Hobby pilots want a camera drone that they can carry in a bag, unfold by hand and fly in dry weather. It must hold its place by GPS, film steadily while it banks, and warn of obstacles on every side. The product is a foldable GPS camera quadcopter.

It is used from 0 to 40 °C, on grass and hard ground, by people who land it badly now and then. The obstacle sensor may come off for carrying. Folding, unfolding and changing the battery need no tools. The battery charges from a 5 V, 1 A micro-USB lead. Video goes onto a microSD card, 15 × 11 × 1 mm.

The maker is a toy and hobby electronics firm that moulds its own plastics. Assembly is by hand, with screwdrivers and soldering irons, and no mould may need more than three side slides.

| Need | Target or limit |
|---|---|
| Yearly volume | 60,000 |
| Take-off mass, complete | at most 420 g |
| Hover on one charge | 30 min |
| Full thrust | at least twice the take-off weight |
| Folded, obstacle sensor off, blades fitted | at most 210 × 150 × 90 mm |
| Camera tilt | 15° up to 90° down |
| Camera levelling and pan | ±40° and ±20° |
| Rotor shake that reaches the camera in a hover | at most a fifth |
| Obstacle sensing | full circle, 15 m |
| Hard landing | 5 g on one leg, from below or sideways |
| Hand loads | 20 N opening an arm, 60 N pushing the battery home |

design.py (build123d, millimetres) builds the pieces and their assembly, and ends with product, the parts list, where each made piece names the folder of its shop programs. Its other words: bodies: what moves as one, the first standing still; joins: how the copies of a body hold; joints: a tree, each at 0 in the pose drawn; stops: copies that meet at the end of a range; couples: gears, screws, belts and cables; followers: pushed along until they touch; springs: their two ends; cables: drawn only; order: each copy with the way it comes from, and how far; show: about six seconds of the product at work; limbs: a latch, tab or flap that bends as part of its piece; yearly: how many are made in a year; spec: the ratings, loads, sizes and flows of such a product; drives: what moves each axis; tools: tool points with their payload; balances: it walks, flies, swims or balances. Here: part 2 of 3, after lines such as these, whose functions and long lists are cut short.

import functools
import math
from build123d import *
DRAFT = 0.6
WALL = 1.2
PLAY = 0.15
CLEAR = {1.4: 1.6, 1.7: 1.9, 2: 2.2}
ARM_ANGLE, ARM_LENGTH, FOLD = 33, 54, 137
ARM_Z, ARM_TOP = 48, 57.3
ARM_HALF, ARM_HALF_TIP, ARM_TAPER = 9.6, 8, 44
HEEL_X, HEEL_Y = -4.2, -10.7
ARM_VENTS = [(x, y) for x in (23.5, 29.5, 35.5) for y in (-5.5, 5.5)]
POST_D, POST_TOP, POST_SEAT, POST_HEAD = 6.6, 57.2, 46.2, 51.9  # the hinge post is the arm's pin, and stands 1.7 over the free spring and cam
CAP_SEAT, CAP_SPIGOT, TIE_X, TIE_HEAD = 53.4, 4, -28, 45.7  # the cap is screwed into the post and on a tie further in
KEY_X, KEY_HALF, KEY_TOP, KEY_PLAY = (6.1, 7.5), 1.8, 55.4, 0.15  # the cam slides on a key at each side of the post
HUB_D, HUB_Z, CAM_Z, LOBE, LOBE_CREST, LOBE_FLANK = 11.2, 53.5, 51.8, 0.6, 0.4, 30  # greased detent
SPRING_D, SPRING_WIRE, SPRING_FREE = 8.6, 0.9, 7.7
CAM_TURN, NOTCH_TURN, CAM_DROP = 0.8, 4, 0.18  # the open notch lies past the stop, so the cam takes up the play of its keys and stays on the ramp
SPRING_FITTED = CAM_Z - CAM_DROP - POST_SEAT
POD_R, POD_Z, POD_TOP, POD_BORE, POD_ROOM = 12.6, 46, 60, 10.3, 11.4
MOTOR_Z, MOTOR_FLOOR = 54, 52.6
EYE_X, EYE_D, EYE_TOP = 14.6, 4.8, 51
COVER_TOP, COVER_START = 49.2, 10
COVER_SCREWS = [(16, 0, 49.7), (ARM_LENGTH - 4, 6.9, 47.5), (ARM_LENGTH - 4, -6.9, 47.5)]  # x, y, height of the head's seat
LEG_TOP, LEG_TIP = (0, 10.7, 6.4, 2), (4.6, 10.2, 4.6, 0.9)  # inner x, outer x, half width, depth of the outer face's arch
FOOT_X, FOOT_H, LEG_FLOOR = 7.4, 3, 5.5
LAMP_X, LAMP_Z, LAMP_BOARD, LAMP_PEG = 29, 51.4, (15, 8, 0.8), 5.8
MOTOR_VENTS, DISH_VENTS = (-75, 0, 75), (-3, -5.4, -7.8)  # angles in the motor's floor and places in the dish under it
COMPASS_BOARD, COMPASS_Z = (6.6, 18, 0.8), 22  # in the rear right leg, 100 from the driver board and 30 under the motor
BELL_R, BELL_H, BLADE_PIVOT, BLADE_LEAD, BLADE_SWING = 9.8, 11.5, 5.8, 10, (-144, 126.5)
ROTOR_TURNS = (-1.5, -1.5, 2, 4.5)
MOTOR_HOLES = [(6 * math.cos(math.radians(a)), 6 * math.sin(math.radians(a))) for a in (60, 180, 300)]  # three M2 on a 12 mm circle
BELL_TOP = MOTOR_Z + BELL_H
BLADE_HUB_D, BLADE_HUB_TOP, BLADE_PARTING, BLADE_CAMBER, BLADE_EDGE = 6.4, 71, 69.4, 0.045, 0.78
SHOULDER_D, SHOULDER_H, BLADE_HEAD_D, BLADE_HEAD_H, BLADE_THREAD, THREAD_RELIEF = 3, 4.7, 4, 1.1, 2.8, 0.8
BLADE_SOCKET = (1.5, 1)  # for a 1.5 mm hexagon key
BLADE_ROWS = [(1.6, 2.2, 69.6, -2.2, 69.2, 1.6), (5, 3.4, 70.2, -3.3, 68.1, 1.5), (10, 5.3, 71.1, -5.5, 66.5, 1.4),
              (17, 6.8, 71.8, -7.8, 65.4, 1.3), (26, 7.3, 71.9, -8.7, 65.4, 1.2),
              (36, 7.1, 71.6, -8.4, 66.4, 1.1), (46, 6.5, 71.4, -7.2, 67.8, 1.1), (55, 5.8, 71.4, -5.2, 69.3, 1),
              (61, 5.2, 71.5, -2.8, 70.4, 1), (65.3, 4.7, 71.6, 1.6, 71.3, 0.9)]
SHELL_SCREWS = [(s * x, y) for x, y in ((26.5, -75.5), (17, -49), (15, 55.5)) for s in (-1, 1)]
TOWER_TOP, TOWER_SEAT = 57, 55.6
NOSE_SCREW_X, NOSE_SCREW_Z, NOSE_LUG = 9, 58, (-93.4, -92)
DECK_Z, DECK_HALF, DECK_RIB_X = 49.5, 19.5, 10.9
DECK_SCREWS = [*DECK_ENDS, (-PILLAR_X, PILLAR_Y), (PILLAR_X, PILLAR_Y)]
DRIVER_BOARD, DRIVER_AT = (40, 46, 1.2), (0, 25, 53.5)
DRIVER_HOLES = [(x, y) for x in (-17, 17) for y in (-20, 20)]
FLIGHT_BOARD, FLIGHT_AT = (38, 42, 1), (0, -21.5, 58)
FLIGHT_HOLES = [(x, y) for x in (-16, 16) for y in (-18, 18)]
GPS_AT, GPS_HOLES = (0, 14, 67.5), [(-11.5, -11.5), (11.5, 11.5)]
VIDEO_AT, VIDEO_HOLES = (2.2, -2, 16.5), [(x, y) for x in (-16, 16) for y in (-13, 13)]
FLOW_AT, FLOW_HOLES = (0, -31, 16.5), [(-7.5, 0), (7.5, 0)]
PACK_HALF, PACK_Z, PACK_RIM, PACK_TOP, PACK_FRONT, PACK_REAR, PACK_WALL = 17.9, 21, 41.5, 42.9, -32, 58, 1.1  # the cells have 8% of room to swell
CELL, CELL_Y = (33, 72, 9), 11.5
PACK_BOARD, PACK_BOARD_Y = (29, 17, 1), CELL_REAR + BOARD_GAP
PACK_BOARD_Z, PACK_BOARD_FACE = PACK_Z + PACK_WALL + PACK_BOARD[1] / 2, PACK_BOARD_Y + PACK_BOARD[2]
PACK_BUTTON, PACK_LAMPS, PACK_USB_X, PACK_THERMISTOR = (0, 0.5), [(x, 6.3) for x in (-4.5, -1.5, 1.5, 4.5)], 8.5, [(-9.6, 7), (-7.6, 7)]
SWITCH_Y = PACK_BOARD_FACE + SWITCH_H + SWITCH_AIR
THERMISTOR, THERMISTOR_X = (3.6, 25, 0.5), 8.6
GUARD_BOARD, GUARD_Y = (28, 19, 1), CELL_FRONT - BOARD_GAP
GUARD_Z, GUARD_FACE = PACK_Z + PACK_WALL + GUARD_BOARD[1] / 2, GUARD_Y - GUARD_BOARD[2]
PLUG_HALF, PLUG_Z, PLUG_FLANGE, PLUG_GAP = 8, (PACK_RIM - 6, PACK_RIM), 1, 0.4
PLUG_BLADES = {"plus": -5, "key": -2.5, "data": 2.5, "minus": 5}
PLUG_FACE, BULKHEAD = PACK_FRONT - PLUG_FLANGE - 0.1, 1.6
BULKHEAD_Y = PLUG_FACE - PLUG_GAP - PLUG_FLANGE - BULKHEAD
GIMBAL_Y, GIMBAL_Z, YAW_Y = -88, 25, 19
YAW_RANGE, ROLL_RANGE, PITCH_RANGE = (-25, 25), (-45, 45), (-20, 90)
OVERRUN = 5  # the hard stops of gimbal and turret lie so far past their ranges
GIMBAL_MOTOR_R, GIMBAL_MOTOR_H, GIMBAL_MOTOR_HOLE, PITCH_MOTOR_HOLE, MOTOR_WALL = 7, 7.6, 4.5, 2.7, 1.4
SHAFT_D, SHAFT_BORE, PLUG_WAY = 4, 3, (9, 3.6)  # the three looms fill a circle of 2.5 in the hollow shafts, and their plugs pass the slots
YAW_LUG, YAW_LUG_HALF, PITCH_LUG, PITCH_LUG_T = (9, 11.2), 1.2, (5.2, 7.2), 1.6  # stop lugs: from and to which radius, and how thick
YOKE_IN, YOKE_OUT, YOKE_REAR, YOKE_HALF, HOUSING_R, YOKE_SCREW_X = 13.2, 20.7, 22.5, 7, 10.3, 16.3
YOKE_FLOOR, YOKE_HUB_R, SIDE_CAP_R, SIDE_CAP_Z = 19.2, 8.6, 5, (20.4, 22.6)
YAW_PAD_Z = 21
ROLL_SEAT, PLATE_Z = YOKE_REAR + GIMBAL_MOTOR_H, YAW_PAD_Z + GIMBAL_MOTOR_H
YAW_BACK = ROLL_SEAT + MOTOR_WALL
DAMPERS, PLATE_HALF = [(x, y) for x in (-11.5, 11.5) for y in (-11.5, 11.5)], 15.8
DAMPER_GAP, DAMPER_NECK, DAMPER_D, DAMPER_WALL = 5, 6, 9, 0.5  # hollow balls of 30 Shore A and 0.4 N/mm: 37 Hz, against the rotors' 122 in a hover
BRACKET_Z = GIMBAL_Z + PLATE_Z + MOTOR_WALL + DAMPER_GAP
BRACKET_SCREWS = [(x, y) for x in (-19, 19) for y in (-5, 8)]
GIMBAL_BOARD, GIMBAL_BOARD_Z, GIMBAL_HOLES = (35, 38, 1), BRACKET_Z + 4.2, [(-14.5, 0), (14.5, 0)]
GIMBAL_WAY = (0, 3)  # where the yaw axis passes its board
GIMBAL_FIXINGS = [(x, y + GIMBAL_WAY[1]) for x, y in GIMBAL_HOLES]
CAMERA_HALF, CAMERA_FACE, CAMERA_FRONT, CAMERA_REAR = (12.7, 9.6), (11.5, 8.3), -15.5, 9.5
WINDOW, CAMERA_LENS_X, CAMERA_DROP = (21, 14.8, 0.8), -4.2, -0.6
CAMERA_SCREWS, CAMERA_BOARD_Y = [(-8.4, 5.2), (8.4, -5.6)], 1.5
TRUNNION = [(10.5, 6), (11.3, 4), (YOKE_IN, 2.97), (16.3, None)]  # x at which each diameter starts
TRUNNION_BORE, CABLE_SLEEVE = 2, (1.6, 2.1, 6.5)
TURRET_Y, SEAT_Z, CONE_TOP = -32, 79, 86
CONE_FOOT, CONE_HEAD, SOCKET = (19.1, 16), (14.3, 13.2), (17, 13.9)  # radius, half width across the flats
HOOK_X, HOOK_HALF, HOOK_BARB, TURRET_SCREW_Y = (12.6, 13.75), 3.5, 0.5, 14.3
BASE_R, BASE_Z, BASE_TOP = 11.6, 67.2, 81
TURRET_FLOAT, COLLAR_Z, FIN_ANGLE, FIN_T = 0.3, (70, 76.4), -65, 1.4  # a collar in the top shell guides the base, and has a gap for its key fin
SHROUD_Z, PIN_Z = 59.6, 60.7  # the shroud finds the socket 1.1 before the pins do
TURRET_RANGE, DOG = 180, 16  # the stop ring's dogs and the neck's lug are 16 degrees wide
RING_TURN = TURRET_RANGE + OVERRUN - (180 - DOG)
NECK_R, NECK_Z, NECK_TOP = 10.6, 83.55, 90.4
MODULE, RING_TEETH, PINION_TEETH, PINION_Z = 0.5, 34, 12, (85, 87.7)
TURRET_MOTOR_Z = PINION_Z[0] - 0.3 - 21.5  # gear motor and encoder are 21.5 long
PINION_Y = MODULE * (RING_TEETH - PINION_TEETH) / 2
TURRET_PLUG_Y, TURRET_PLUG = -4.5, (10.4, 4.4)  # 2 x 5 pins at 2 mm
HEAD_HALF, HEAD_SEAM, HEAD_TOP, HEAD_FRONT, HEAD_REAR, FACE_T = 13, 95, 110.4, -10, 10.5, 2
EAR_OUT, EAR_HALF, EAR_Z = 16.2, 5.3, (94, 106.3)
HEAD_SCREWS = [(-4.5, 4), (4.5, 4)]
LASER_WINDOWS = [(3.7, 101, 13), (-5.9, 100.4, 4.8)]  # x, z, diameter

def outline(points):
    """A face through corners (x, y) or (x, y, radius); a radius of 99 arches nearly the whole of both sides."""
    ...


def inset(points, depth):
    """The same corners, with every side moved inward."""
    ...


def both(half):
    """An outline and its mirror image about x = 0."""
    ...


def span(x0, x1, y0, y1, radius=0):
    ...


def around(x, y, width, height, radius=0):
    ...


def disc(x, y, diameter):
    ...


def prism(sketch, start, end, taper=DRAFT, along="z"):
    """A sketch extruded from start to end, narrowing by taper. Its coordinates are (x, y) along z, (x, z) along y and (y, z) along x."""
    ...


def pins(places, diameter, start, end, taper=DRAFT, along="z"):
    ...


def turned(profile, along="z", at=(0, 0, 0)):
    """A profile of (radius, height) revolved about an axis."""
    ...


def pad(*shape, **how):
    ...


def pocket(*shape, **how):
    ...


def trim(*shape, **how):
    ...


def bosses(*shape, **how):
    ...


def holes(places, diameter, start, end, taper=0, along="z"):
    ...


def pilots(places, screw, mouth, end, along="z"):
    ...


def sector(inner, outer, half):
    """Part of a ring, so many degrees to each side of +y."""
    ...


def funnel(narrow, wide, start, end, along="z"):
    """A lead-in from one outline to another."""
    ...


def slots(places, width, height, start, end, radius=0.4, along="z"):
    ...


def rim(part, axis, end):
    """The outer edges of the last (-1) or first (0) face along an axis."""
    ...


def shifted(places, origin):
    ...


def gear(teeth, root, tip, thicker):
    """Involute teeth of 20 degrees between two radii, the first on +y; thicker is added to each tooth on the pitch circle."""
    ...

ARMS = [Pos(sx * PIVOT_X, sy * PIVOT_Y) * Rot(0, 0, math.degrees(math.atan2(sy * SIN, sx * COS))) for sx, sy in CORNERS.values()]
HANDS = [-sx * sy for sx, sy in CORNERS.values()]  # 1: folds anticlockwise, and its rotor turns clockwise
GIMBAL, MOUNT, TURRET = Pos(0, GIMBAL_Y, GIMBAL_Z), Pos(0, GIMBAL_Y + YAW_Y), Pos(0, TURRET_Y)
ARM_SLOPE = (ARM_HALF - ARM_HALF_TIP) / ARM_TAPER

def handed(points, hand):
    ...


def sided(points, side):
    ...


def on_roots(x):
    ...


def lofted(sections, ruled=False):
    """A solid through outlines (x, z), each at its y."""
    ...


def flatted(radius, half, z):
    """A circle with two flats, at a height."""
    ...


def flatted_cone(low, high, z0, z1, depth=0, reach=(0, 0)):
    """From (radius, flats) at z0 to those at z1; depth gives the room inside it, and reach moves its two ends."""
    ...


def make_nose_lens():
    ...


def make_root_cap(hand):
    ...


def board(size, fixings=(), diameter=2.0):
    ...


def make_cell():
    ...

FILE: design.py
def make_thermistor():
    with BuildPart() as part:
        pad(around(0, 0, *THERMISTOR[:2], 0.5), 0, THERMISTOR[2], 0)
    return part.part


def make_battery_board():
    return board(PACK_BOARD)


def make_protection_board():
    return board(GUARD_BOARD)


def contacts(width, start, end, grow=0):
    return [prism(around(x, sum(PLUG_Z) / 2, width, 3.6 + grow), start, end, 0, "y") for x in PLUG_BLADES.values()]


def plug_flanges(*places):
    """A flange on each side of the wall takes the push and the pull of the blades."""
    return [prism(span(-PLUG_HALF - 1.2, PLUG_HALF + 1.2, *PLUG_Z), y, y + PLUG_FLANGE, 0, "y") for y in places]


def make_battery_plug():
    """It stands on the protection board, in which its tails are soldered."""
    with BuildPart() as part:
        pad(span(-PLUG_HALF, PLUG_HALF, *PLUG_Z), PLUG_FACE, GUARD_FACE, 0, "y")
        add(plug_flanges(PLUG_FACE, PACK_FRONT + PACK_WALL + 0.1))
        add(contacts(0.7, PLUG_FACE, GUARD_FACE - 0.2, 0.4), mode=Mode.SUBTRACT)
    return part.part


def make_battery_socket():
    with BuildPart() as part:
        pad(span(-PLUG_HALF, PLUG_HALF, *PLUG_Z), BULKHEAD_Y - 2, PLUG_FACE - PLUG_GAP, 0, "y")
        add(plug_flanges(BULKHEAD_Y - PLUG_FLANGE, BULKHEAD_Y + BULKHEAD))
        add(contacts(0.6, BULKHEAD_Y - 4.5, GUARD_FACE - 0.6))
    return part.part


# ================================================================ arms and rotors
def beam_plan(depth, hand=0, end=ARM_LENGTH - 4):
    """The arm seen from above; with a hand it has the heel that stops it when open."""
    half, tip = ARM_HALF - depth, ARM_HALF - depth - ARM_SLOPE * end
    with BuildSketch() as plan:
        with BuildLine():
            if hand:
                heel = (HEEL_X, -math.sqrt(half**2 - HEEL_X**2))
                Polyline(*handed([(0, half), (end, tip), (end, -tip), (HEEL_X, HEEL_Y), heel], hand))
                ThreePointArc(*handed([heel, (-half, 0), (0, half)], hand))
            else:
                Polyline((0, half), (end, tip), (end, -tip), (0, -half))
                ThreePointArc((0, -half), (-half, 0), (0, half))
        make_face()
    return plan.face()


def lobe(angle, height=LOBE):
    """A detent's ridge, right across the hub; a notch is higher, so that the flanks bear."""
    half = lambda z: LOBE_CREST + (LOBE - z) / math.tan(math.radians(LOBE_FLANK))
    return Rot(0, 0, angle) * prism(both([(half(z), HUB_Z + z) for z in (-0.3, height)]), -HUB_D / 2 - 0.3, HUB_D / 2 + 0.3, 0, "x")


def arm_room(depth):
    """Under the beam and the motor's floor, with the way for the motor's wires."""
    with BuildPart() as part:
        pad(beam_plan(depth), ARM_Z - 2.5, ARM_TOP - depth, 0.5)
        holes([(ARM_LENGTH, 0)], 2 * (POD_BORE + depth), MOTOR_Z - depth - 0.2, POD_TOP, -DRAFT)
        bosses([(ARM_LENGTH, 0)], 2 * (POD_R - depth), POD_Z - 1, MOTOR_Z - depth - 0.2)
        pad(around(ARM_LENGTH - 11, 0, 5.4, 3.6), ARM_Z, ARM_TOP - WALL - 0.1)
    return part.part


def make_arm(hand, eye):
    with BuildPart() as part:
        pad(beam_plan(0, hand), ARM_Z, ARM_TOP)
        chamfer(rim(part, Axis.Z, -1), 1)
        add(Pos(ARM_LENGTH, 0) * Rot(0, 0, 90) * turned([(0, POD_Z), (POD_R - 0.03, POD_Z), (POD_R, ARM_Z),
                                                         (POD_R - 0.15, POD_TOP - 1.2, 1), (POD_R - 1.4, POD_TOP), (0, POD_TOP)]))
        add(arm_room(WALL), mode=Mode.SUBTRACT)
        holes([(ARM_LENGTH, 0)], 2 * POD_BORE, MOTOR_Z, POD_TOP + 1, -DRAFT)
        if eye:
            pad(span(ARM_LENGTH + POD_R - 0.8, ARM_LENGTH + EYE_X, -1.3, 1.3), POD_Z, EYE_TOP - 0.3)
            bosses([(ARM_LENGTH + EYE_X, 0)], EYE_D, POD_Z, EYE_TOP)
            holes([(ARM_LENGTH + EYE_X, 0)], 2.8, POD_Z, EYE_TOP, -DRAFT)
        slots(ARM_VENTS, 3.2, 1.1, ARM_TOP - 2, ARM_TOP)
        # hub with notches for open and folded
        bosses([(0, 0)], HUB_D, HUB_Z, ARM_TOP - 1, -DRAFT)
        holes([(0, 0)], POST_D + 0.1, HUB_Z, ARM_TOP)
        add([lobe(hand * angle, LOBE + 0.15) for angle in (NOTCH_TURN, -FOLD)], mode=Mode.SUBTRACT)
        # bosses and ledges for the leg, holes for the motor and vents for its air
        for x, y, seat in COVER_SCREWS:
            roof = ARM_TOP - WALL if x < ARM_TAPER else MOTOR_FLOOR
            bosses([(x, y)], 3.8, seat + WALL, roof + 0.1, -DRAFT)
            pilots([(x, y)], 1.7, seat + WALL, roof + 0.4)
        for angle in (-25, 25):
            add(Pos(ARM_LENGTH, 0) * Rot(0, 0, angle) * prism(span(9.6, POD_ROOM + 0.3, -0.5, 0.5), COVER_TOP, MOTOR_FLOOR + 0.1, -DRAFT))
        holes(shifted(MOTOR_HOLES, (ARM_LENGTH, 0)), CLEAR[2], MOTOR_FLOOR, MOTOR_Z)
        holes([(ARM_LENGTH, 0)], 4.4, MOTOR_FLOOR, MOTOR_Z)
        add([Pos(ARM_LENGTH, 0) * Rot(0, 0, angle - 90) * prism(sector(8.6, 10.1, 17), MOTOR_FLOOR, MOTOR_Z, 0) for angle in MOTOR_VENTS], mode=Mode.SUBTRACT)
    return part.part


def leg_body(depth, low, high):
    """The tapered leg between two heights; with depth the room in it."""
    def section(z):
        x0, x1, half, arch = (a + (b - a) * (z - FOOT_H) / (POD_Z - FOOT_H) for a, b in zip(LEG_TIP, LEG_TOP))
        side = [(x0, half, 1), (x1 - arch, half, 0.6), (x1, 0.55 * half, 4)]
        return Pos(ARM_LENGTH, 0, z) * outline(inset([*side, *handed(side, -1)[::-1]], depth))

    with BuildPart() as part:
        loft([section(low), section(high)], ruled=True)
    return part.part


def leg_counterbores():
    return [prism(disc(x, y, 3.6), seat, POD_Z - 1, -DRAFT) for x, y, seat in COVER_SCREWS]


def make_leg():
    """The leg, in one with the cover under arm and pod."""
    dish, half = POD_ROOM - PLAY, lambda x: ARM_HALF - WALL - PLAY - 0.05 - ARM_SLOPE * x
    with BuildPart() as part:
        pad([(COVER_START, -half(COVER_START), 1), (ARM_LENGTH - 4, -half(ARM_LENGTH - 4)), (ARM_LENGTH - 4, half(ARM_LENGTH - 4)),
             (COVER_START, half(COVER_START), 1)], COVER_TOP, ARM_Z)
        bosses([(ARM_LENGTH, 0)], 2 * dish, COVER_TOP, POD_Z)
        add(leg_body(0, FOOT_H, POD_Z))
        holes([(ARM_LENGTH, 0)], 2 * (dish - 1.1), COVER_TOP, POD_Z + WALL, DRAFT)
        add(leg_body(1.1, LEG_FLOOR, POD_Z + WALL), mode=Mode.SUBTRACT)
        slots([(ARM_LENGTH + FOOT_X, 0)], 2, 4.4, FOOT_H, LEG_FLOOR, 0.6)
        # ribs carry the leg's walls on through the dish to its rim and its screws
        for plan in (span(0.05, 1.05, -10.6, 10.6), *(span(-1.7, 9, y - 0.5, y + 0.5) for y in (-5.85, 5.85))):
            pad(shifted([corner[:2] for corner in plan], (ARM_LENGTH, 0)), COVER_TOP, POD_Z + WALL - 0.1, -DRAFT)
        # screw seats, the motor's vents, lamp window and pegs for the lamp board
        for x, y, seat in COVER_SCREWS:
            bosses([(x, y)], 5.6, seat + WALL, (ARM_Z if x < ARM_TAPER else POD_Z) + 0.5, -DRAFT)
            holes([(x, y)], CLEAR[1.7], seat, seat + WALL)
        add(leg_counterbores(), mode=Mode.SUBTRACT)
        slots([(ARM_LENGTH + x, 0) for x in DISH_VENTS], 1.2, 6, POD_Z, POD_Z + WALL)
        slots([(LAMP_X, 0)], 6, 4, ARM_Z, COVER_TOP, 1)
        pegs = [(LAMP_X + s * LAMP_PEG, 0) for s in (-1, 1)]
        bosses(pegs, 2.6, LAMP_Z, COVER_TOP - 0.1, -DRAFT)
        bosses(pegs, 1.3, LAMP_Z, LAMP_Z + 1.4, 0)
    return part.part


def make_foot():
    with BuildPart() as part:
        pad(around(0, 0, 3.6, 7.2, 0.6), FOOT_H, 0, 2)
        # a stem with a barb, pulled through the leg's floor
        pad(around(0, 0, 2, 4.4, 0.6), FOOT_H, LEG_FLOOR, 0)
        pad(around(0, 0, 2, 5.2, 0.7), LEG_FLOOR, LEG_FLOOR + 1, 25)
    return part.part


def make_lamp_lens():
    with BuildPart() as part:
        pad(around(0, 0, 8, 6, 1.5), 0, 1)
        pad(around(0, 0, 5.85, 3.85, 1), 0, ARM_Z - COVER_TOP)
    return part.part


def make_lamp_board():
    return board(LAMP_BOARD, [(-LAMP_PEG, 0), (LAMP_PEG, 0)], 1.4)


def make_compass_board():
    return board(COMPASS_BOARD)


def make_antenna():
    with BuildPart() as part:
        pad(span(-0.6, 0, -1.5, 1.5), 0, 26, 0)
    return part.part


def make_detent_cam():
    with BuildPart() as part:
        add(lobe(0))
        trim(disc(0, 0, HUB_D - 0.2), CAM_Z, HUB_Z + 1, 0)
        bosses([(0, 0)], 2 * KEY_X[1] + 0.4, CAM_Z, HUB_Z - 0.1, 0)
        holes([(0, 0)], POST_D + PLAY, CAM_Z, HUB_Z + 1)
        for side in (-1, 1):
            pocket(sided(span(KEY_X[0] - 0.3, KEY_X[1] + 1, -KEY_HALF - KEY_PLAY, KEY_HALF + KEY_PLAY), side), CAM_Z, HUB_Z, 0)
    return part.part


def make_detent_spring():
    with BuildPart() as part:
        bosses([(0, 0)], SPRING_D, 0, SPRING_FITTED, 0)
        holes([(0, 0)], SPRING_D - 2 * SPRING_WIRE, 0, SPRING_FITTED)
    return part.part


def make_motor_stator():
    """Foot, bearing tube and nine wound teeth, 15 x 3."""
    with BuildPart() as part:
        add(turned([(2.5, 0), (8.3, 0), (8.3, 2.8), (3.4, 2.8), (3.4, 8.4), (2.5, 8.4)]))
        coil, shoe = prism(around(0, 6, 2.5, 4.6, 1), 3.2, 6.8, 0, "x"), prism([(6.7, -2), (7.2, -2), (7.5, 0), (7.2, 2), (6.7, 2)], 4.5, 7.5, 0)
        add([Rot(0, 0, 40 * k) * tooth for k in range(9) for tooth in (coil, shoe)])
        holes(MOTOR_HOLES, 2, 0, 2.8)
    return part.part


def make_motor_bearing():
    """Shielded, 2 x 5 x 2.5."""
    with BuildPart() as part:
        add(turned([(1, 0), (2.5, 0), (2.5, 2.5), (1, 2.5)]))
    return part.part


def make_motor_bell():
    """Spoked bell with twelve magnets and the shaft."""
    pivots = [(0, s * BLADE_PIVOT) for s in (-1, 1)]
    with BuildPart() as part:
        add(turned([(0, 0.2), (1, 0.2), (1, 8.5), (2.2, 8.5), (2.2, BELL_H - 1.2), (8.9, BELL_H - 1.2), (8.9, 3.4),
                    (BELL_R, 3.4), (BELL_R, BELL_H - 0.5), (BELL_R - 0.5, BELL_H), (0, BELL_H)]))
        add([Rot(0, 0, 30 * k) * prism(span(7.8, 9, -1.6, 1.6), 4, 8, 0) for k in range(12)])
        window = [(2.9, 0, 0.5), (7.6, -3.1, 0.6), (8.3, 0, 6), (7.6, 3.1, 0.6)]
        add([Rot(0, 0, 60 * k) * prism(window, BELL_H - 1.3, BELL_H, 0) for k in range(6)], mode=Mode.SUBTRACT)
        bosses(pivots, 4.2, BELL_H, BELL_H - 2.9, 0)
        holes(pivots, 2, BELL_H, BELL_H - 2.9)
        holes(pivots, 2.1, BELL_H, BELL_H - THREAD_RELIEF)
    return part.part


def blade_section(row, hand):
    """A cambered section with a land at each edge"""
    x, lead_y, lead_z, trail_y, trail_z, thick = row
    lead, trail = Vector(x, hand * lead_y, lead_z), Vector(x, hand * trail_y, trail_z)
    steep = (lead - trail).length / (lead_y - trail_y)
    crest, land, thick = (lead + trail) / 2 + Vector(0, 0, BLADE_CAMBER * (lead - trail).length), Vector(0, 0, BLADE_EDGE * steep**2 / 2), thick * steep
    top, bottom = (Edge.make_spline([lead + land * s, crest + Vector(0, 0, s * thick / 2), trail + land * s], parameters=[0, 0.5, 1]) for s in (1, -1))
    return Face(Wire([top, Edge.make_line(trail + land, trail - land), bottom, Edge.make_line(lead - land, lead + land)]))


def make_blade(hand):
    """hand 1 turns anticlockwise."""
    foot = BELL_TOP + 0.1
    with BuildPart() as part:
        loft([blade_section(row, hand) for row in BLADE_ROWS])
        radius = BLADE_HUB_D / 2
        add(Rot(0, 0, 180) * turned([(0, foot), (radius - 0.4, foot), (radius, BLADE_PARTING), (radius - 0.05, BLADE_HUB_TOP, 0.4), (0, BLADE_HUB_TOP)]))
        holes([(0, 0)], SHOULDER_D + PLAY, foot, BLADE_HUB_TOP)
        holes([(0, 0)], BLADE_HEAD_D + 0.3, BELL_TOP + SHOULDER_H - 0.1, BLADE_HUB_TOP)
    return part.part


def make_blade_screw():
    """M2 shoulder screw; z = 0 is the shoulder's seat."""
    top = SHOULDER_H + BLADE_HEAD_H
    with BuildPart() as part:
        add(turned([(0, -BLADE_THREAD), (1, -BLADE_THREAD), (1, 0), (SHOULDER_D / 2, 0), (SHOULDER_D / 2, SHOULDER_H),
                    (BLADE_HEAD_D / 2, SHOULDER_H), (BLADE_HEAD_D / 2, top, 0.3), (0, top)]))
        with BuildSketch(Plane.XY.offset(top)):
            RegularPolygon(BLADE_SOCKET[0] / 2, 6, major_radius=False)
        extrude(amount=-BLADE_SOCKET[1], mode=Mode.SUBTRACT)
    return part.part


def make_screw(diameter, length, head, height, point=0.0):
    """Pan head with a cross recess."""
    radius = diameter / 2
    tip = [(0.1 * diameter, -length), (radius, point - length)] if point else [(radius, -length)]
    with BuildPart() as part:
        add(turned([(0, -length), *tip, (radius, 0), (head / 2, 0), (head / 2, 0.55 * height), (0.33 * head, height), (0, height)]))
        for size in ((0.5 * head, 0.13 * head), (0.13 * head, 0.5 * head)):
            pocket(around(0, 0, *size), height, 0.45 * height, 0)
    return part.part


def make_tapping_screw(diameter, length):
    return make_screw(diameter, length, 1.9 * diameter, 0.83 * diameter, 0.8 * diameter)


# ================================================================ gimbal
MOTOR_SCREWS = [(-GIMBAL_MOTOR_HOLE, 0), (GIMBAL_MOTOR_HOLE, 0)]
PITCH_SCREWS = [(0, -PITCH_MOTOR_HOLE), (0, PITCH_MOTOR_HOLE)]
YAW_COVER_SCREW, YAW_CABLE_Z = (4.2, 13), 13
YAW_LUG_ANGLE = math.degrees(math.asin(YAW_LUG_HALF / YAW_LUG[0]))


def make_gimbal_bracket():
    """The fixed plate that the dampers hang from."""
    top = BRACKET_Z + WALL
    with BuildPart() as part:
        pad(both([(PLATE_HALF, -PLATE_HALF, 3.9), (PLATE_HALF, -7.6, 1), (21.6, -7.6, 2.5), (21.6, 10.6, 2.5), (PLATE_HALF, 10.6, 1), (PLATE_HALF, PLATE_HALF, 2.4)]),
            BRACKET_Z, top)
        bosses([(0, 0)], 18, top - 0.1, top + 1.4)
        bosses(GIMBAL_HOLES, 3.4, GIMBAL_BOARD_Z, top - 0.1, -DRAFT)
        holes([(0, 0)], 15.6, BRACKET_Z, top + 2)
        holes(DAMPERS, DAMPER_NECK, BRACKET_Z, top)
        holes(BRACKET_SCREWS, CLEAR[1.7], BRACKET_Z, top)
        pilots(GIMBAL_HOLES, 1.4, GIMBAL_BOARD_Z, BRACKET_Z)
    return part.part


def make_gimbal_plate():
    """The floating plate that carries the yaw motor; z = 0 is the motor's seat."""
    with BuildPart() as part:
        pad(around(0, 0, 2 * PLATE_HALF, 2 * PLATE_HALF, 4.3), 0, MOTOR_WALL)
        bosses([(0, 0)], 2 * GIMBAL_MOTOR_R + 2.4, 0, -1.2)
        holes([(0, 0)], 2 * GIMBAL_MOTOR_R + PLAY, 0, -1.2)
        holes(DAMPERS, DAMPER_NECK, 0, MOTOR_WALL)
        holes(MOTOR_SCREWS, CLEAR[1.4], 0, MOTOR_WALL)
        slots([(0, 0)], *PLUG_WAY[::-1], 0, MOTOR_WALL, 0.8)
        slots([(0, -11)], 10, 3.6, 0, MOTOR_WALL, 1.5)
        # the yaw arm's lug swings in this window
        pocket(sector(YAW_LUG[0] - 0.4, YAW_LUG[1] + 0.5, YAW_RANGE[1] + OVERRUN + YAW_LUG_ANGLE), 0, MOTOR_WALL, 0)
        slots([(11, 0), (-11, 0)], 3.6, 10, 0, MOTOR_WALL, 1.5)
    return part.part


def damper_ball(depth):
    """The damper's body; with depth the room in it, which is open at both ends."""
    neck, waist = DAMPER_NECK / 2 - depth, DAMPER_GAP / 2
    with BuildPart() as part:
        with BuildSketch(Plane.XZ):
            with BuildLine():
                root, rise = neck + (0 if depth else 0.2), 0.4 * depth
                ThreePointArc((root, rise), (DAMPER_D / 2 - depth, waist), (root, DAMPER_GAP - rise))
                Polyline((root, DAMPER_GAP - rise), (0, DAMPER_GAP - rise), (0, rise), (root, rise))
            make_face()
        revolve(axis=Axis.Z)
        bosses([(0, 0)], 2 * neck, -MOTOR_WALL - 0.9, DAMPER_GAP + WALL + 0.9, 0)
    return part.part


def make_damper():
    """; z = 0 lies on the floating plate."""
    neck = DAMPER_NECK / 2
    with BuildPart() as part:
        add(damper_ball(0))
        for seat, way in ((-MOTOR_WALL, -1), (DAMPER_GAP + WALL, 1)):
            add(turned([(0, seat), (neck + 0.7, seat), (neck + 0.7, seat + way * 0.5), (neck + 0.2, seat + way * 0.9), (0, seat + way * 0.9)]))
        add(damper_ball(DAMPER_WALL), mode=Mode.SUBTRACT)
    return part.part


def make_gimbal_board():
    with BuildPart() as part:
        add(board(GIMBAL_BOARD, GIMBAL_FIXINGS, 1.7))
        slots([GIMBAL_WAY], *PLUG_WAY, 0, GIMBAL_BOARD[2], 1.5)
    return part.part


def make_gimbal_stator():
    """z = 0 is its foot."""
    with BuildPart() as part:
        bore = SHAFT_D / 2 + 0.05
        add(turned([(bore, 0), (GIMBAL_MOTOR_R, 0), (GIMBAL_MOTOR_R, 2.2), (5.5, 2.2), (5.5, 5.3), (bore, 5.3)]))
        holes(MOTOR_SCREWS, 1.4, 0, 2.2)
    return part.part


def make_gimbal_rotor():
    """Bell with a hollow shaft."""
    with BuildPart() as part:
        add(turned([(SHAFT_BORE / 2, 0.2), (SHAFT_D / 2, 0.2), (SHAFT_D / 2, 5.4), (5.7, 5.4), (5.7, 2.4), (GIMBAL_MOTOR_R, 2.4),
                    (GIMBAL_MOTOR_R, GIMBAL_MOTOR_H), (SHAFT_BORE / 2, GIMBAL_MOTOR_H)]))
        holes(MOTOR_SCREWS, 1.4, GIMBAL_MOTOR_H, 5.4)
    return part.part


def make_pitch_stator():
    with BuildPart() as part:
        add(turned([(1.05, YOKE_FLOOR), (GIMBAL_MOTOR_R, YOKE_FLOOR), (GIMBAL_MOTOR_R, 17.2), (5.5, 17.2), (5.5, 14.2), (1.05, 14.2)], "x"))
        holes(PITCH_SCREWS, 1.4, YOKE_FLOOR, 17, along="x")
    return part.part


def pitch_hub(start, end):
    """The flatted neck by which the pitch motor turns the camera."""
    return prism(around(0, 0, 5, 4), start, end, 0, "x")


def make_pitch_rotor():
    with BuildPart() as part:
        add(turned([(0, 19), (1, 19), (1, 14.1), (5.7, 14.1), (5.7, 17), (GIMBAL_MOTOR_R, 17), (GIMBAL_MOTOR_R, YOKE_IN),
                    (3.5, YOKE_IN), (3.5, CAMERA_HALF[0] + 0.05), (0, CAMERA_HALF[0] + 0.05)], "x"))
        add(pitch_hub(11, YOKE_IN))
        bosses([(0, 0)], 7, 10.4, 11.2, 0, "x")
    return part.part


def column_plan(depth):
    """The yaw arm seen from behind: round about the roll motor, straight up to the yaw motor."""
    radius = 8.8 - depth
    with BuildSketch() as plan:
        with BuildLine():
            Polyline((-radius, 0), (-radius, YAW_PAD_Z - depth), (radius, YAW_PAD_Z - depth), (radius, 0))
            ThreePointArc((radius, 0), (0, -radius), (-radius, 0))
        make_face()
    return plan.face()


def yaw_pad_holes(end=YAW_PAD_Z + 1):
    return [*pins(shifted(MOTOR_SCREWS, (0, YAW_Y)), CLEAR[1.4], YAW_PAD_Z - 2, end, 0), *pins([(0, YAW_Y)], SHAFT_BORE + 0.4, YAW_PAD_Z - 2, end, 0)]


def make_yaw_arm():
    with BuildPart() as part:
        pad(column_plan(0), YAW_BACK, YOKE_REAR + 0.6, along="y")
        pocket(column_plan(1.3), ROLL_SEAT, YOKE_REAR, -DRAFT, "y")
        # the pad under the yaw motor and the seat of the roll motor
        with BuildPart():
            pad([(-8.7, YAW_BACK), (-8.3, YAW_Y - 8, 7.5), (8.3, YAW_Y - 8, 7.5), (8.7, YAW_BACK)], YAW_PAD_Z, YAW_PAD_Z - 2, 0)
            trim([(YAW_Y - 9, YAW_PAD_Z), (YAW_Y - 9, YAW_PAD_Z - MOTOR_WALL + 0.1), (YAW_BACK, YAW_PAD_Z - MOTOR_WALL - 0.13), (YAW_BACK, YAW_PAD_Z)],
                 -10, 10, 0, "x")
        # the stop lug
        pad(span(-2.8, 2.8, YAW_Y + YAW_LUG[0] - 0.3, YAW_BACK - 0.1), YAW_PAD_Z - 0.1, PLATE_Z - 1.6, 2)
        pad(span(-YAW_LUG_HALF, YAW_LUG_HALF, *(YAW_Y + radius for radius in YAW_LUG)), PLATE_Z - 1.6, PLATE_Z + MOTOR_WALL, 0)
        bosses([YAW_COVER_SCREW], 3.4, ROLL_SEAT + 0.1, ROLL_SEAT - 3, along="y")
        add(yaw_pad_holes(), mode=Mode.SUBTRACT)
        holes(MOTOR_SCREWS, CLEAR[1.4], ROLL_SEAT, YAW_BACK, along="y")
        holes([(0, 0), (0, YAW_CABLE_Z)], 4, ROLL_SEAT, YAW_BACK, along="y")
        pilots([YAW_COVER_SCREW], 1.4, ROLL_SEAT - 3, YAW_BACK, along="y")
        holes([(0, -5.6)], 1.6, ROLL_SEAT, YAW_BACK, along="y")
    return part.part


def yaw_cover_plan(depth):
    return inset([(-8.4, -8.4, 8), (8.4, -8.4, 8), (8.4, 17, 2), (-8.4, 17, 2)], depth)


def yaw_cover_counterbore():
    return prism(disc(*YAW_COVER_SCREW, 3.1), YAW_BACK + 1.1, YAW_BACK + 7, -DRAFT, "y")

def make_yaw_cover():
    """Over the cables behind the roll motor."""
    with BuildPart() as part:
        pad(yaw_cover_plan(0), YAW_BACK, YAW_BACK + 6, 1, "y")
        fillet(rim(part, Axis.Y, -1), 1.2)
        pocket(yaw_cover_plan(1.1), YAW_BACK, YAW_BACK + 4.9, 1, "y")
        bosses([YAW_COVER_SCREW], 5.2, YAW_BACK, YAW_BACK + 5, -DRAFT, "y")
        pad(span(5.5, 7.8, YAW_COVER_SCREW[1] - 2, 16.4), YAW_BACK, YAW_BACK + 5, -DRAFT, "y")
        bosses([(0, -5.6)], 1.5, YAW_BACK - 1.2, YAW_BACK + 5, -DRAFT, "y")
        add(yaw_cover_counterbore(), mode=Mode.SUBTRACT)
        holes([YAW_COVER_SCREW], CLEAR[1.4], YAW_BACK, YAW_BACK + 2, along="y")
    return part.part


def make_yoke_bar():
    web, end, screws = YOKE_REAR - MOTOR_WALL, YOKE_IN - 0.05, [(s * YOKE_SCREW_X, 0) for s in (-1, 1)]
    with BuildPart() as part:
        pad(around(0, 0, 2 * end, 2 * YOKE_HALF), web, YOKE_REAR, along="y")
        pad(around(0, 0, 2 * end, 2 * YOKE_HALF), web, 14.5, along="y")
        # it swells into a round hub before the roll motor
        bosses([(0, 0)], 2 * YOKE_HUB_R, web, YOKE_REAR, along="y")
        bosses([(0, 0)], 2 * YOKE_HUB_R, web, 14.5, along="y")
        pocket(around(0, 0, 2 * end + 2, 2 * (YOKE_HALF - WALL)), web, 14, -DRAFT, "y")
        holes([(0, 0)], 2 * (YOKE_HUB_R - WALL), web, 14, -DRAFT, "y")
        for side in (-1, 1):
            # a tongue for each yoke arm
            pad(around(side * 15, 0, 8, 2 * (YOKE_HALF - WALL - 0.1)), web + 0.1, web - 1.3, along="y")
        bosses(screws, 3.4, web - 1, 16.5, along="y")
        pilots(screws, 1.4, web + 0.1, 16.5, along="y")
        holes(MOTOR_SCREWS, CLEAR[1.4], web, YOKE_REAR, along="y")
        holes([(0, 0)], SHAFT_BORE + 0.4, web, YOKE_REAR, along="y")
    return part.part


def yoke_plan(depth):
    """A yoke arm seen along the pitch axis."""
    radius, half, rear = HOUSING_R - depth, YOKE_HALF - depth, YOKE_REAR - depth
    join = math.sqrt(radius**2 - half**2)
    with BuildSketch() as plan:
        with BuildLine():
            Polyline((join, half), (rear, half), (rear, -half), (join, -half))
            ThreePointArc((join, -half), (-radius, 0), (join, half))
        make_face()
        fillet(plan.vertices(), 1.7 - depth)
    return plan.face()


def yoke_hole(end=YOKE_REAR + 1):
    """The screw's shank pins the arm on its tongue."""
    return prism(disc(YOKE_SCREW_X, 0, CLEAR[1.4]), YOKE_REAR - WALL - 0.2, end, 0, "y")


def make_yoke_arm(idler):
    with BuildPart() as part:
        pad(yoke_plan(0), YOKE_IN, YOKE_OUT, along="x")
        fillet(rim(part, Axis.X, -1), 0.9)
        pocket(yoke_plan(WALL), YOKE_IN, YOKE_FLOOR, along="x")
        holes([(0, 0)], 2 * SIDE_CAP_R + 0.1, SIDE_CAP_Z[0], YOKE_OUT, along="x")
        add(yoke_hole(), mode=Mode.SUBTRACT)
        if idler:
            # seat of a 683 ball bearing, with a slot for the camera's cable
            bosses([(0, 0)], 9.4, YOKE_IN, YOKE_FLOOR + 0.1, -DRAFT, "x")
            add(turned([(0, YOKE_IN), (3.8, YOKE_IN), (3.525, YOKE_IN + 0.3), (3.525, YOKE_IN + 3), (3, YOKE_IN + 3), (2.95, YOKE_OUT), (0, YOKE_OUT)], "x"),
                mode=Mode.SUBTRACT)
            pocket(span(2, 6, -0.7, 0.7), YOKE_FLOOR, YOKE_IN, -DRAFT, "x")
            # two ribs stop the camera's lug
            for angle, y in ((PITCH_RANGE[0] - OVERRUN, PITCH_LUG_T + 0.5), (PITCH_RANGE[1] + OVERRUN, -0.5)):
                add(Rot(-angle, 0, 0) * prism(span(y - 0.5, y + 0.5, -HOUSING_R + 0.9, -4.2), YOKE_IN + 0.1, YOKE_FLOOR + 0.1, -DRAFT, "x"))
        else:
            holes(PITCH_SCREWS, CLEAR[1.4], YOKE_FLOOR, YOKE_OUT, along="x")
    return part.part


def make_side_cap():
    low, high = SIDE_CAP_Z
    with BuildPart() as part:
        add(turned([(0, high - 0.3), (2.6, high - 0.3), (3, high), (SIDE_CAP_R - 0.1, high, 0.6), (SIDE_CAP_R, low), (SIDE_CAP_R - 1, low),
                    (SIDE_CAP_R - 1.05, high - 1.3), (0, high - 1.3)], "x"))
    return part.part


def camera_body(depth, front):
    """One half of the camera's case, from the pitch axis forward or back; with depth the room in it."""
    section = lambda half, radius: inset(around(0, CAMERA_DROP, 2 * half[0], 2 * half[1], radius), depth)
    rows = [(0, CAMERA_HALF, 2.4), (-7, (12.5, 9.3), 2.6), (CAMERA_FRONT + 1.75 * depth, CAMERA_FACE, 2.8)] if front else [(0, CAMERA_HALF, 2.4),
            (6, (12.6, 9.2), 2), (CAMERA_REAR - depth, (12.4, 7.6), 2)]
    return lofted([(y, section(half, radius)) for y, half, radius in rows], ruled=True)


def camera_notches():
    return [pitch_hub(10.5, YOKE_IN + 1), prism(disc(0, 0, TRUNNION[1][1]), -10.5, -YOKE_IN - 1, 0, "x")]


def make_camera_front():
    with BuildPart() as part:
        add(camera_body(0, True))
        fillet(rim(part, Axis.Y, 0), 0.4)
        add([camera_body(WALL, True), *camera_notches()], mode=Mode.SUBTRACT)
        pocket(around(0, CAMERA_DROP, WINDOW[0] + 0.2, WINDOW[1] + 0.2, 2), CAMERA_FRONT, CAMERA_FRONT + WINDOW[2], 0, "y")
        bosses(CAMERA_SCREWS, 3.2, CAMERA_BOARD_Y, CAMERA_FRONT + 1.5, -DRAFT, "y")
        pilots(CAMERA_SCREWS, 1.4, CAMERA_BOARD_Y, -3.1, along="y")
        holes([(CAMERA_LENS_X, CAMERA_DROP)], 10.6, CAMERA_FRONT, CAMERA_FRONT + 2 * WALL, along="y")
        # a shallow field shows through the window beside the lens
        pocket(around(6.1, CAMERA_DROP, 7, 11.3, 0.4), CAMERA_FRONT, CAMERA_FRONT + WINDOW[2] + 0.2, 0, "y")
    return part.part


def camera_counterbores():
    return pins(CAMERA_SCREWS, 3, CAMERA_BOARD_Y + 2.1, CAMERA_REAR + 1, -DRAFT, "y")


def make_camera_rear():
    with BuildPart() as room:
        add(camera_body(WALL, False))
        holes(CAMERA_SCREWS, 5, CAMERA_BOARD_Y + 1, CAMERA_REAR, -DRAFT, "y")
        add([prism(around(math.copysign(11, x), math.copysign(8, z), 2 * (11 - abs(x)), 2 * (8 - abs(z)) + 2), CAMERA_BOARD_Y + 1, CAMERA_REAR, -DRAFT, "y")
             for x, z in CAMERA_SCREWS], mode=Mode.SUBTRACT)
    with BuildPart() as part:
        add(camera_body(0, False))
        add([room.part, *camera_notches(), *camera_counterbores()], mode=Mode.SUBTRACT)
        holes(CAMERA_SCREWS, CLEAR[1.4], 0, CAMERA_REAR, along="y")
        pad(span(-YOKE_IN - 1.5, 0.7 - CAMERA_HALF[0], *PITCH_LUG), 0, PITCH_LUG_T, 0, "y")  # stop lug
    return part.part


def make_camera_module():
    with BuildPart() as part:
        pad(around(0, CAMERA_DROP, 20.2, 15.2, 1.2), CAMERA_BOARD_Y, CAMERA_BOARD_Y + 1, 0, "y")
        add(turned([(0, CAMERA_BOARD_Y), (4.8, CAMERA_BOARD_Y), (4.8, -6), (4, -6), (4, -11), (5.1, -11), (5.1, -14.4), (3.6, -14.4), (3, -13.9), (0, -14.4)],
                   "y", (CAMERA_LENS_X, 0, CAMERA_DROP)))
        holes(CAMERA_SCREWS, CLEAR[1.4], CAMERA_BOARD_Y, CAMERA_BOARD_Y + 1, along="y")
    return part.part


def make_camera_window():
    with BuildPart() as part:
        pad(around(0, 0, *WINDOW[:2], 2), 0, WINDOW[2], 0)
    return part.part


def make_trunnion():
    """Hollow idler pivot along z, a slip fit in its bearing."""
    steps = [(d / 2, z) for (start, d), (end, _) in zip(TRUNNION, TRUNNION[1:]) for z in (start, end)]
    with BuildPart() as part:
        add(turned([(TRUNNION_BORE / 2, TRUNNION[0][0]), *steps, (TRUNNION_BORE / 2, TRUNNION[-1][0])]))
        chamfer(part.faces().sort_by(Axis.Z)[-1].edges(), 0.2)
    return part.part


def make_ring(bore, outside, width):
    with BuildPart() as part:
        add(turned([(bore / 2, 0), (outside / 2, 0), (outside / 2, width), (bore / 2, width)]))
    return part.part


# ================================================================ turret
TURRET_SCREWS = [(0, -TURRET_SCREW_Y), (0, TURRET_SCREW_Y)]
CATCH_Z, BASE_FLOOR = SEAT_Z - WALL - 0.2, BASE_Z + WALL


def cone_room(depth):
    return flatted_cone(CONE_FOOT, CONE_HEAD, SEAT_Z, CONE_TOP, depth, (-1, -depth))


def cone_slits():
    """They run up beside each pad so that its hook can give"""
    return [prism(span(side * 13, side * 17, s * HOOK_HALF, s * (HOOK_HALF + 1)), SEAT_Z - 1, 84.5, 0) for side in (-1, 1) for s in (-1, 1)]


def make_turret_cone():
    inner, outer = HOOK_X
    flat = lambda z: CONE_FOOT[1] + (CONE_HEAD[1] - CONE_FOOT[1]) * (z - SEAT_Z) / (CONE_TOP - SEAT_Z)
    with BuildPart() as room:
        add(cone_room(WALL))
        holes(TURRET_SCREWS, 3.4, SEAT_Z - 1, CONE_TOP, -DRAFT)
        add([prism(around(0, s * 17.5, 2.4, 5), SEAT_Z - 1, CONE_TOP, -DRAFT) for s in (-1, 1)], mode=Mode.SUBTRACT)
    with BuildPart() as part:
        add(flatted_cone(CONE_FOOT, CONE_HEAD, SEAT_Z, CONE_TOP))
        add(room.part, mode=Mode.SUBTRACT)
        holes([(0, 0)], 2 * (NECK_R + PLAY), CONE_TOP - 2, CONE_TOP)
        pilots(TURRET_SCREWS, 1.4, SEAT_Z, SEAT_Z + 4)
        for side in (-1, 1):
            flip = lambda points: sided(points, side)
            # a ribbed pad between two slits, with a hook under it
            pad(flip([(inner + 0.1, 75.9), (outer - 0.2, 75.9), (SOCKET[1] + HOOK_BARB, CATCH_Z - 0.3), (SOCKET[1] + HOOK_BARB, CATCH_Z), (outer, CATCH_Z),
                      (outer, SEAT_Z), (flat(SEAT_Z) - 0.5, SEAT_Z), (flat(84.6) - 0.5, 84.6), (inner - 0.1, 84.6)]),
                -HOOK_HALF, HOOK_HALF, 0, "y")
            for z in (80.4, 81.6, 82.8, 84):
                pad(flip([(flat(z) - 0.3, z), (flat(z), z), (flat(z), z + 0.8), (flat(z) - 0.6, z + 0.8)]), -HOOK_HALF + 0.3, HOOK_HALF - 0.3, 0, "y")
        add(cone_slits(), mode=Mode.SUBTRACT)
    return part.part


def make_turret_base():
    flange, inner = SEAT_Z - 1.1, BASE_R - 1.1
    with BuildPart() as part:
        pad(flatted(SOCKET[0] - TURRET_FLOAT, SOCKET[1] - TURRET_FLOAT, 0), flange, SEAT_Z, 0)
        slots([(s * 14.6, 0) for s in (-1, 1)], 6, 2 * HOOK_HALF + 1.4, flange, SEAT_Z, 0.3)
        add(turned([(0, BASE_Z), (BASE_R - 0.2, BASE_Z, 0.8), (BASE_R - 0.05, flange), (BASE_R - 0.1, BASE_TOP), (0, BASE_TOP)]))
        holes([(0, 0)], 2 * (inner - 0.2), BASE_FLOOR, BASE_TOP, -DRAFT)
        bosses([(0, PINION_Y)], 8.4, 77, BASE_FLOOR - 0.1, -DRAFT)
        pad(span(-2.6, 2.6, PINION_Y + 2, inner + 0.3), 77, BASE_FLOOR - 0.1, -DRAFT)
        bosses([(0, PINION_Y)], 8.4, BASE_Z + 0.1, TURRET_MOTOR_Z - WALL)
        holes([(0, PINION_Y)], 6.1, TURRET_MOTOR_Z, 77, -0.5)
        pocket(span(-1, 1, 0, PINION_Y), BASE_FLOOR, 77, -DRAFT)
        # the shroud round the pins, the key fin, and the notch in which the stop ring's dog swings
        plug = lambda more: around(0, TURRET_PLUG_Y, TURRET_PLUG[0] + more, TURRET_PLUG[1] + more)
        pad(plug(2.9), BASE_Z + 0.1, SHROUD_Z)
        pocket(plug(0.1), BASE_FLOOR, SHROUD_Z, -DRAFT)
        add(funnel(plug(0.2), plug(1.3), SHROUD_Z + 0.7, SHROUD_Z), mode=Mode.SUBTRACT)
        add(Rot(0, 0, FIN_ANGLE) * prism(span(inner + 0.3, 14, -FIN_T / 2, FIN_T / 2), flange + 0.1, BASE_Z + 1.5))
        pocket(sector(inner - 1, BASE_R + 1, RING_TURN + DOG / 2), BASE_TOP - 1.2, BASE_TOP, 0)
        holes(TURRET_SCREWS, CLEAR[1.4], flange, SEAT_Z)
    return part.part


def make_stop_ring():
    """The neck runs on it. Its upper dog is taken along by the neck's lug until the lower one meets the base: 185 degrees each way."""
    inner, step, outer, top = 9.3, 10.5, BASE_R - 0.1, NECK_Z - 0.15
    with BuildPart() as part:
        add(turned([(inner, BASE_TOP - 1), (step - 0.25, BASE_TOP - 1), (step - 0.25, BASE_TOP + 0.05), (outer, BASE_TOP + 0.05),
                    (outer, top), (step, top), (step, BASE_TOP + 1), (inner, BASE_TOP + 1)]))
        pad(sector(inner, outer, DOG / 2), BASE_TOP - 1, top, 0)
    return part.part


def make_turret_neck():
    roof, root = NECK_TOP - WALL, MODULE * (RING_TEETH / 2 + 1.25)
    with BuildPart() as part:
        add(turned([(0, NECK_TOP), (NECK_R - 0.08, NECK_TOP), (NECK_R, NECK_Z + 1.1), (NECK_R + 1.3, NECK_Z + 1.1), (NECK_R + 1.3, NECK_Z),
                    (root + 0.25, NECK_Z), (root + 0.2, PINION_Z[0] + 0.1), (0, PINION_Z[0] + 0.1)]))
        # stop lug, ring gear, screw holes and the cable's way
        add(Rot(0, 0, 180) * prism(sector(root + 0.25, 10.3, DOG / 2), NECK_Z + 0.1, BASE_TOP + 1.2, 0))
        pocket(gear(RING_TEETH, MODULE * (RING_TEETH / 2 - 0.7), root, 0.06), NECK_Z, roof, 0)
        holes(HEAD_SCREWS, CLEAR[1.4], roof, NECK_TOP)
        bosses([(0, 0)], 5.4, NECK_TOP, NECK_TOP + WALL, 0)
        holes([(0, 0)], 3.2, roof, NECK_TOP + WALL)
    return part.part


def turret_shaft(play):
    with BuildSketch() as section:
        Circle(0.75 + play)
        with Locations((0, -1.45 - play)):
            Rectangle(2, 2, mode=Mode.SUBTRACT)
    return section.face()


def make_turret_pinion():
    with BuildPart() as part:
        pad(gear(PINION_TEETH, MODULE * (PINION_TEETH / 2 - 1.25), MODULE * (PINION_TEETH / 2 + 1), -0.04), *PINION_Z, 0)
        pocket(turret_shaft(-0.025), *PINION_Z, 0)
    return part.part


def make_turret_motor():
    with BuildPart() as part:
        bosses([(0, 0)], 6, TURRET_MOTOR_Z, PINION_Z[0] - 0.3, 0)
        holes([(0, 0)], 1.55, PINION_Z[0] - 3, PINION_Z[0])
    return part.part


def make_turret_shaft():
    with BuildPart() as part:
        bosses([(0, 0)], 1.5, PINION_Z[0] - 3, PINION_Z[0], 0)
        pad(turret_shaft(0), *PINION_Z, 0)
    return part.part


def turret_pins(size, start, end, taper=0):
    return [prism(around(x, y, size, size), start, end, taper) for x in (-4, -2, 0, 2, 4) for y in (-1, 1)]


def make_turret_plug():
    with BuildPart() as part:
        pad(around(0, 0, *TURRET_PLUG), BASE_Z - 3.4, BASE_FLOOR, 0)
        pad(around(0, 0, TURRET_PLUG[0] + 2, TURRET_PLUG[1] + 1.4), BASE_FLOOR, BASE_FLOOR + 0.8, 0)
        add(turret_pins(0.5, PIN_Z, BASE_Z))
    return part.part


def make_turret_socket():
    with BuildPart() as part:
        pad(around(0, 0, *TURRET_PLUG), FLIGHT_AT[2] + FLIGHT_BOARD[2], BASE_Z - 3.9, 0)
        add([*turret_pins(0.6, PIN_Z - 0.8, BASE_Z), *turret_pins(1.2, BASE_Z - 3.9, BASE_Z - 4.4, 30)], mode=Mode.SUBTRACT)
    return part.part


def head_body(depth, top):
    """The hood above the seam or the dish under it; with depth the room in it, which is open to the front."""
    end, radius = (HEAD_TOP - depth, 4.6 - depth) if top else (NECK_TOP + depth, 4.2 - depth)
    with BuildPart() as part:
        pad(span(depth - HEAD_HALF, HEAD_HALF - depth, HEAD_FRONT - 6, HEAD_REAR - depth, 0), HEAD_SEAM, end)
        fillet([e for e in rim(part, Axis.Z, -1 if top else 0) if abs(e.center().X) > 5], radius)
        fillet([e for e in part.faces().sort_by(Axis.Y)[-1].edges() if abs(e.center().Z - HEAD_SEAM) > 0.01], 2.2 - depth)
        if top or not depth:
            pad(around(0, 0, 2 * (EAR_OUT - depth), 2 * (EAR_HALF - depth), 0.8 if depth else 1.5), HEAD_SEAM, EAR_Z[1] - depth if top else EAR_Z[0])
        if not depth:
            trim(span(-20, 20, HEAD_FRONT, 20), NECK_TOP, HEAD_TOP, 0)
    return part.part


def make_turret_hood():
    with BuildPart() as part:
        add(head_body(0, True))
        add(head_body(WALL, True), mode=Mode.SUBTRACT)
        bosses(HEAD_SCREWS, 3.4, NECK_TOP + WALL, HEAD_TOP - 1, -DRAFT)
        pilots(HEAD_SCREWS, 1.4, NECK_TOP + WALL, NECK_TOP + 8)
    return part.part


def make_turret_dish():
    with BuildPart() as part:
        add(head_body(0, False))
        add(head_body(WALL, False), mode=Mode.SUBTRACT)
        # rails for the laser module
        for side in (-1, 1):
            pad(around(side * 6.5, -4, WALL, 5), NECK_TOP + 1, 93.8)
        holes(HEAD_SCREWS, CLEAR[1.4], NECK_TOP, NECK_TOP + WALL)
        holes([(0, 0)], 5.4 + PLAY, NECK_TOP, NECK_TOP + WALL)
    return part.part


def make_turret_face():
    front, plan = HEAD_FRONT - FACE_T, span(-HEAD_HALF + 0.05, HEAD_HALF - 0.05, NECK_TOP, HEAD_TOP, 4.5)
    with BuildPart() as part:
        pad(plan, HEAD_FRONT, front, along="y")
        fillet(rim(part, Axis.Y, 0), 1)
        pad(inset(plan, WALL + 0.3), HEAD_FRONT, HEAD_FRONT + 1.5, along="y")
        pocket(inset(plan, 2 * WALL + 0.3), HEAD_FRONT + 1.5, HEAD_FRONT, along="y")
        for x, z, diameter in LASER_WINDOWS:
            add(turned([(0, front - 0.1), (diameter / 2 + 0.3, front - 0.1), (diameter / 2 - 0.4, front + 0.6), (diameter / 2 - 0.4, HEAD_FRONT + 0.1),
                        (0, HEAD_FRONT + 0.1)], "y", (x, 0, z)), mode=Mode.SUBTRACT)
    return part.part


def make_laser_module():
    with BuildPart() as part:
        pad(span(-10.5, 10.8, 93.8, 107.6, 1.5), -6.5, -2, 0, "y")
        for x, z, diameter in LASER_WINDOWS:
            bosses([(x, z)], diameter - 1, -6.5, HEAD_FRONT - FACE_T + 0.5, 0, "y")
    return part.part


# ================================================================ assembly
def on_arms(*places):
    return [arm * place for arm in ARMS for place in places]


def driven(places, seat, way, frame=Location()):
    """Screws whose heads bear at seat and which are driven toward way; places lie across that axis."""
    turn = {"-z": Rot(0, 0, 0), "+z": Rot(180, 0, 0), "-y": Rot(-90, 0, 0), "+y": Rot(90, 0, 0), "-x": Rot(0, 90, 0)}[way]
    spot = {"z": lambda a, b: (a, b, seat), "y": lambda a, b: (a, seat, b), "x": lambda a, b: (seat, a, b)}[way[1]]
    return [frame * Pos(spot(*at[:2])) * turn for at in places]


MOTORS = on_arms(Pos(ARM_LENGTH, 0, MOTOR_Z))
ROTORS = [arm * Pos(ARM_LENGTH, 0) * Rot(0, 0, hand * turn) for arm, hand, turn in zip(ARMS, HANDS, ROTOR_TURNS)]
BLADES = [rotor * Rot(0, 0, turn) * Pos(BLADE_PIVOT, 0) * Rot(0, 0, -hand * BLADE_LEAD)
          for rotor, hand in zip(ROTORS, HANDS) for turn in (90 * hand, -90 * hand)]
YAW_MOTOR, ROLL_MOTOR = GIMBAL * Pos(0, YAW_Y, PLATE_Z) * Rot(0, 180, 0), GIMBAL * Pos(0, ROLL_SEAT, 0) * Rot(90, 0, 0)
IDLER, FLOATING = GIMBAL * Rot(0, 180, 0), MOUNT * Pos(0, 0, GIMBAL_Z + PLATE_Z)
BUTTON = Pos(-PACK_BUTTON[0], SWITCH_Y, PACK_BOARD_Z + PACK_BUTTON[1]) * Rot(-90, 0, 0)
LEG_LEAN = math.degrees(math.atan((LEG_TOP[1] - LEG_TIP[1]) / (POD_Z - FOOT_H)))
ANTENNA = Pos(ARM_LENGTH + LEG_TIP[1] - 1.1, 0, FOOT_H) * Rot(0, LEG_LEAN, 0) * Pos(0, 0, 12)
LEG_RAKE = math.degrees(math.atan((LEG_TIP[0] - LEG_TOP[0]) / (POD_Z - FOOT_H)))
COMPASS = Pos(ARM_LENGTH + LEG_TIP[0] + 1.1, 0, FOOT_H) * Rot(0, -LEG_RAKE, 0) * Pos(0, 0, COMPASS_Z - FOOT_H) * Plane.YZ.location
CELL_TOP = PACK_Z + PACK_WALL + 2 * CELL[2]
# each set of screws: its name, its kind and its places
SCREWS = {
    "root": ("Root screw", driven(on_roots(TIE_X), TIE_HEAD, "+z")),
    "shell": ("Shell screw", driven(SHELL_SCREWS, TOWER_SEAT, "+z")),
    "post": ("Shell screw", driven(on_roots(0), POST_HEAD, "+z")),
    "motor": ("Motor screw", [place for arm in ARMS for place in driven(shifted(MOTOR_HOLES, (ARM_LENGTH, 0)), MOTOR_FLOOR, "+z", arm)]),
    "leg": ("Frame screw", [driven([(x, y)], seat, "+z", arm)[0] for arm in ARMS for x, y, seat in COVER_SCREWS]),
    "nose": ("Frame screw", driven([(s * NOSE_SCREW_X, NOSE_SCREW_Z) for s in (-1, 1)], NOSE_LUG[1] + 0.03, "-y")),
    "deck": ("Frame screw", driven(DECK_SCREWS, DECK_Z + WALL, "-z")),
    "driver": ("Frame screw", driven(shifted(DRIVER_HOLES, DRIVER_AT), DRIVER_AT[2] + DRIVER_BOARD[2], "-z")),
    "flight": ("Frame screw", driven(shifted(FLIGHT_HOLES, FLIGHT_AT), FLIGHT_AT[2] + FLIGHT_BOARD[2], "-z")),
    "bracket": ("Frame screw", driven(BRACKET_SCREWS, BRACKET_Z + WALL, "-z", MOUNT)),
    "video": ("Small screw", driven(shifted(VIDEO_HOLES, VIDEO_AT), VIDEO_AT[2] + 1, "-z")),
    "flow": ("Small screw", driven(shifted(FLOW_HOLES, FLOW_AT), FLOW_AT[2] + 1, "-z")),
    "gps": ("Small screw", driven(shifted(GPS_HOLES, GPS_AT), GPS_AT[2] - 1, "+z")),
    "gimbal board": ("Small screw", driven(GIMBAL_HOLES, GIMBAL_BOARD_Z + GIMBAL_BOARD[2], "-z", MOUNT)),
    "yaw cover": ("Small screw", driven([YAW_COVER_SCREW], YAW_BACK + 1.1, "-y", GIMBAL)),
    "yoke": ("Case screw", driven([(s * YOKE_SCREW_X, 0) for s in (-1, 1)], YOKE_REAR - 0.01, "-y", GIMBAL)),
    "turret": ("Small screw", driven(TURRET_SCREWS, SEAT_Z - 1.1, "+z", TURRET)),
    "camera": ("Case screw", driven(CAMERA_SCREWS, CAMERA_BOARD_Y + 2.1, "-y", GIMBAL)),
    "head": ("Case screw", driven(HEAD_SCREWS, NECK_TOP - WALL, "+z", TURRET)),
    "yaw stator": ("Gimbal screw", driven(MOTOR_SCREWS, MOTOR_WALL, "-z", FLOATING)),
    "yaw rotor": ("Gimbal screw", driven(shifted(MOTOR_SCREWS, (0, YAW_Y)), YAW_PAD_Z - MOTOR_WALL, "+z", GIMBAL)),
    "roll stator": ("Gimbal screw", driven(MOTOR_SCREWS, YAW_BACK, "-y", GIMBAL)),
    "roll rotor": ("Gimbal screw", driven(MOTOR_SCREWS, YOKE_REAR - MOTOR_WALL, "+y", GIMBAL)),
    "pitch stator": ("Gimbal screw", driven(PITCH_SCREWS, SIDE_CAP_Z[0], "-x", GIMBAL)),
}


def screw_places(kind):
    return [place for name, places in SCREWS.values() if name == kind for place in places]


def screws(use):
    """The names of one set's copies."""
    kind, places = SCREWS[use]
    before = sum(len(others) for name, others in list(SCREWS.values())[: list(SCREWS).index(use)] if name == kind)
    return [f"{kind}-{before + k + 1}" for k in range(len(places))]


if __name__ == "__main__":
    caps, blades = {hand: make_root_cap(hand) for hand in (1, -1)}, {hand: make_blade(hand) for hand in (1, -1)}
    leg, foot, lamp_lens, lamp_board, antenna, cam, spring = make_leg(), make_foot(), make_lamp_lens(), make_lamp_board(), make_antenna(), make_detent_cam(), make_detent_spring()
    stator, bearing, bell, blade_screw = make_motor_stator(), make_motor_bearing(), make_motor_bell(), make_blade_screw()
    nose_lens, cell, damper, side_cap, gimbal_stator, gimbal_rotor = make_nose_lens(), make_cell(), make_damper(), make_side_cap(), make_gimbal_stator(), make_gimbal_rotor()
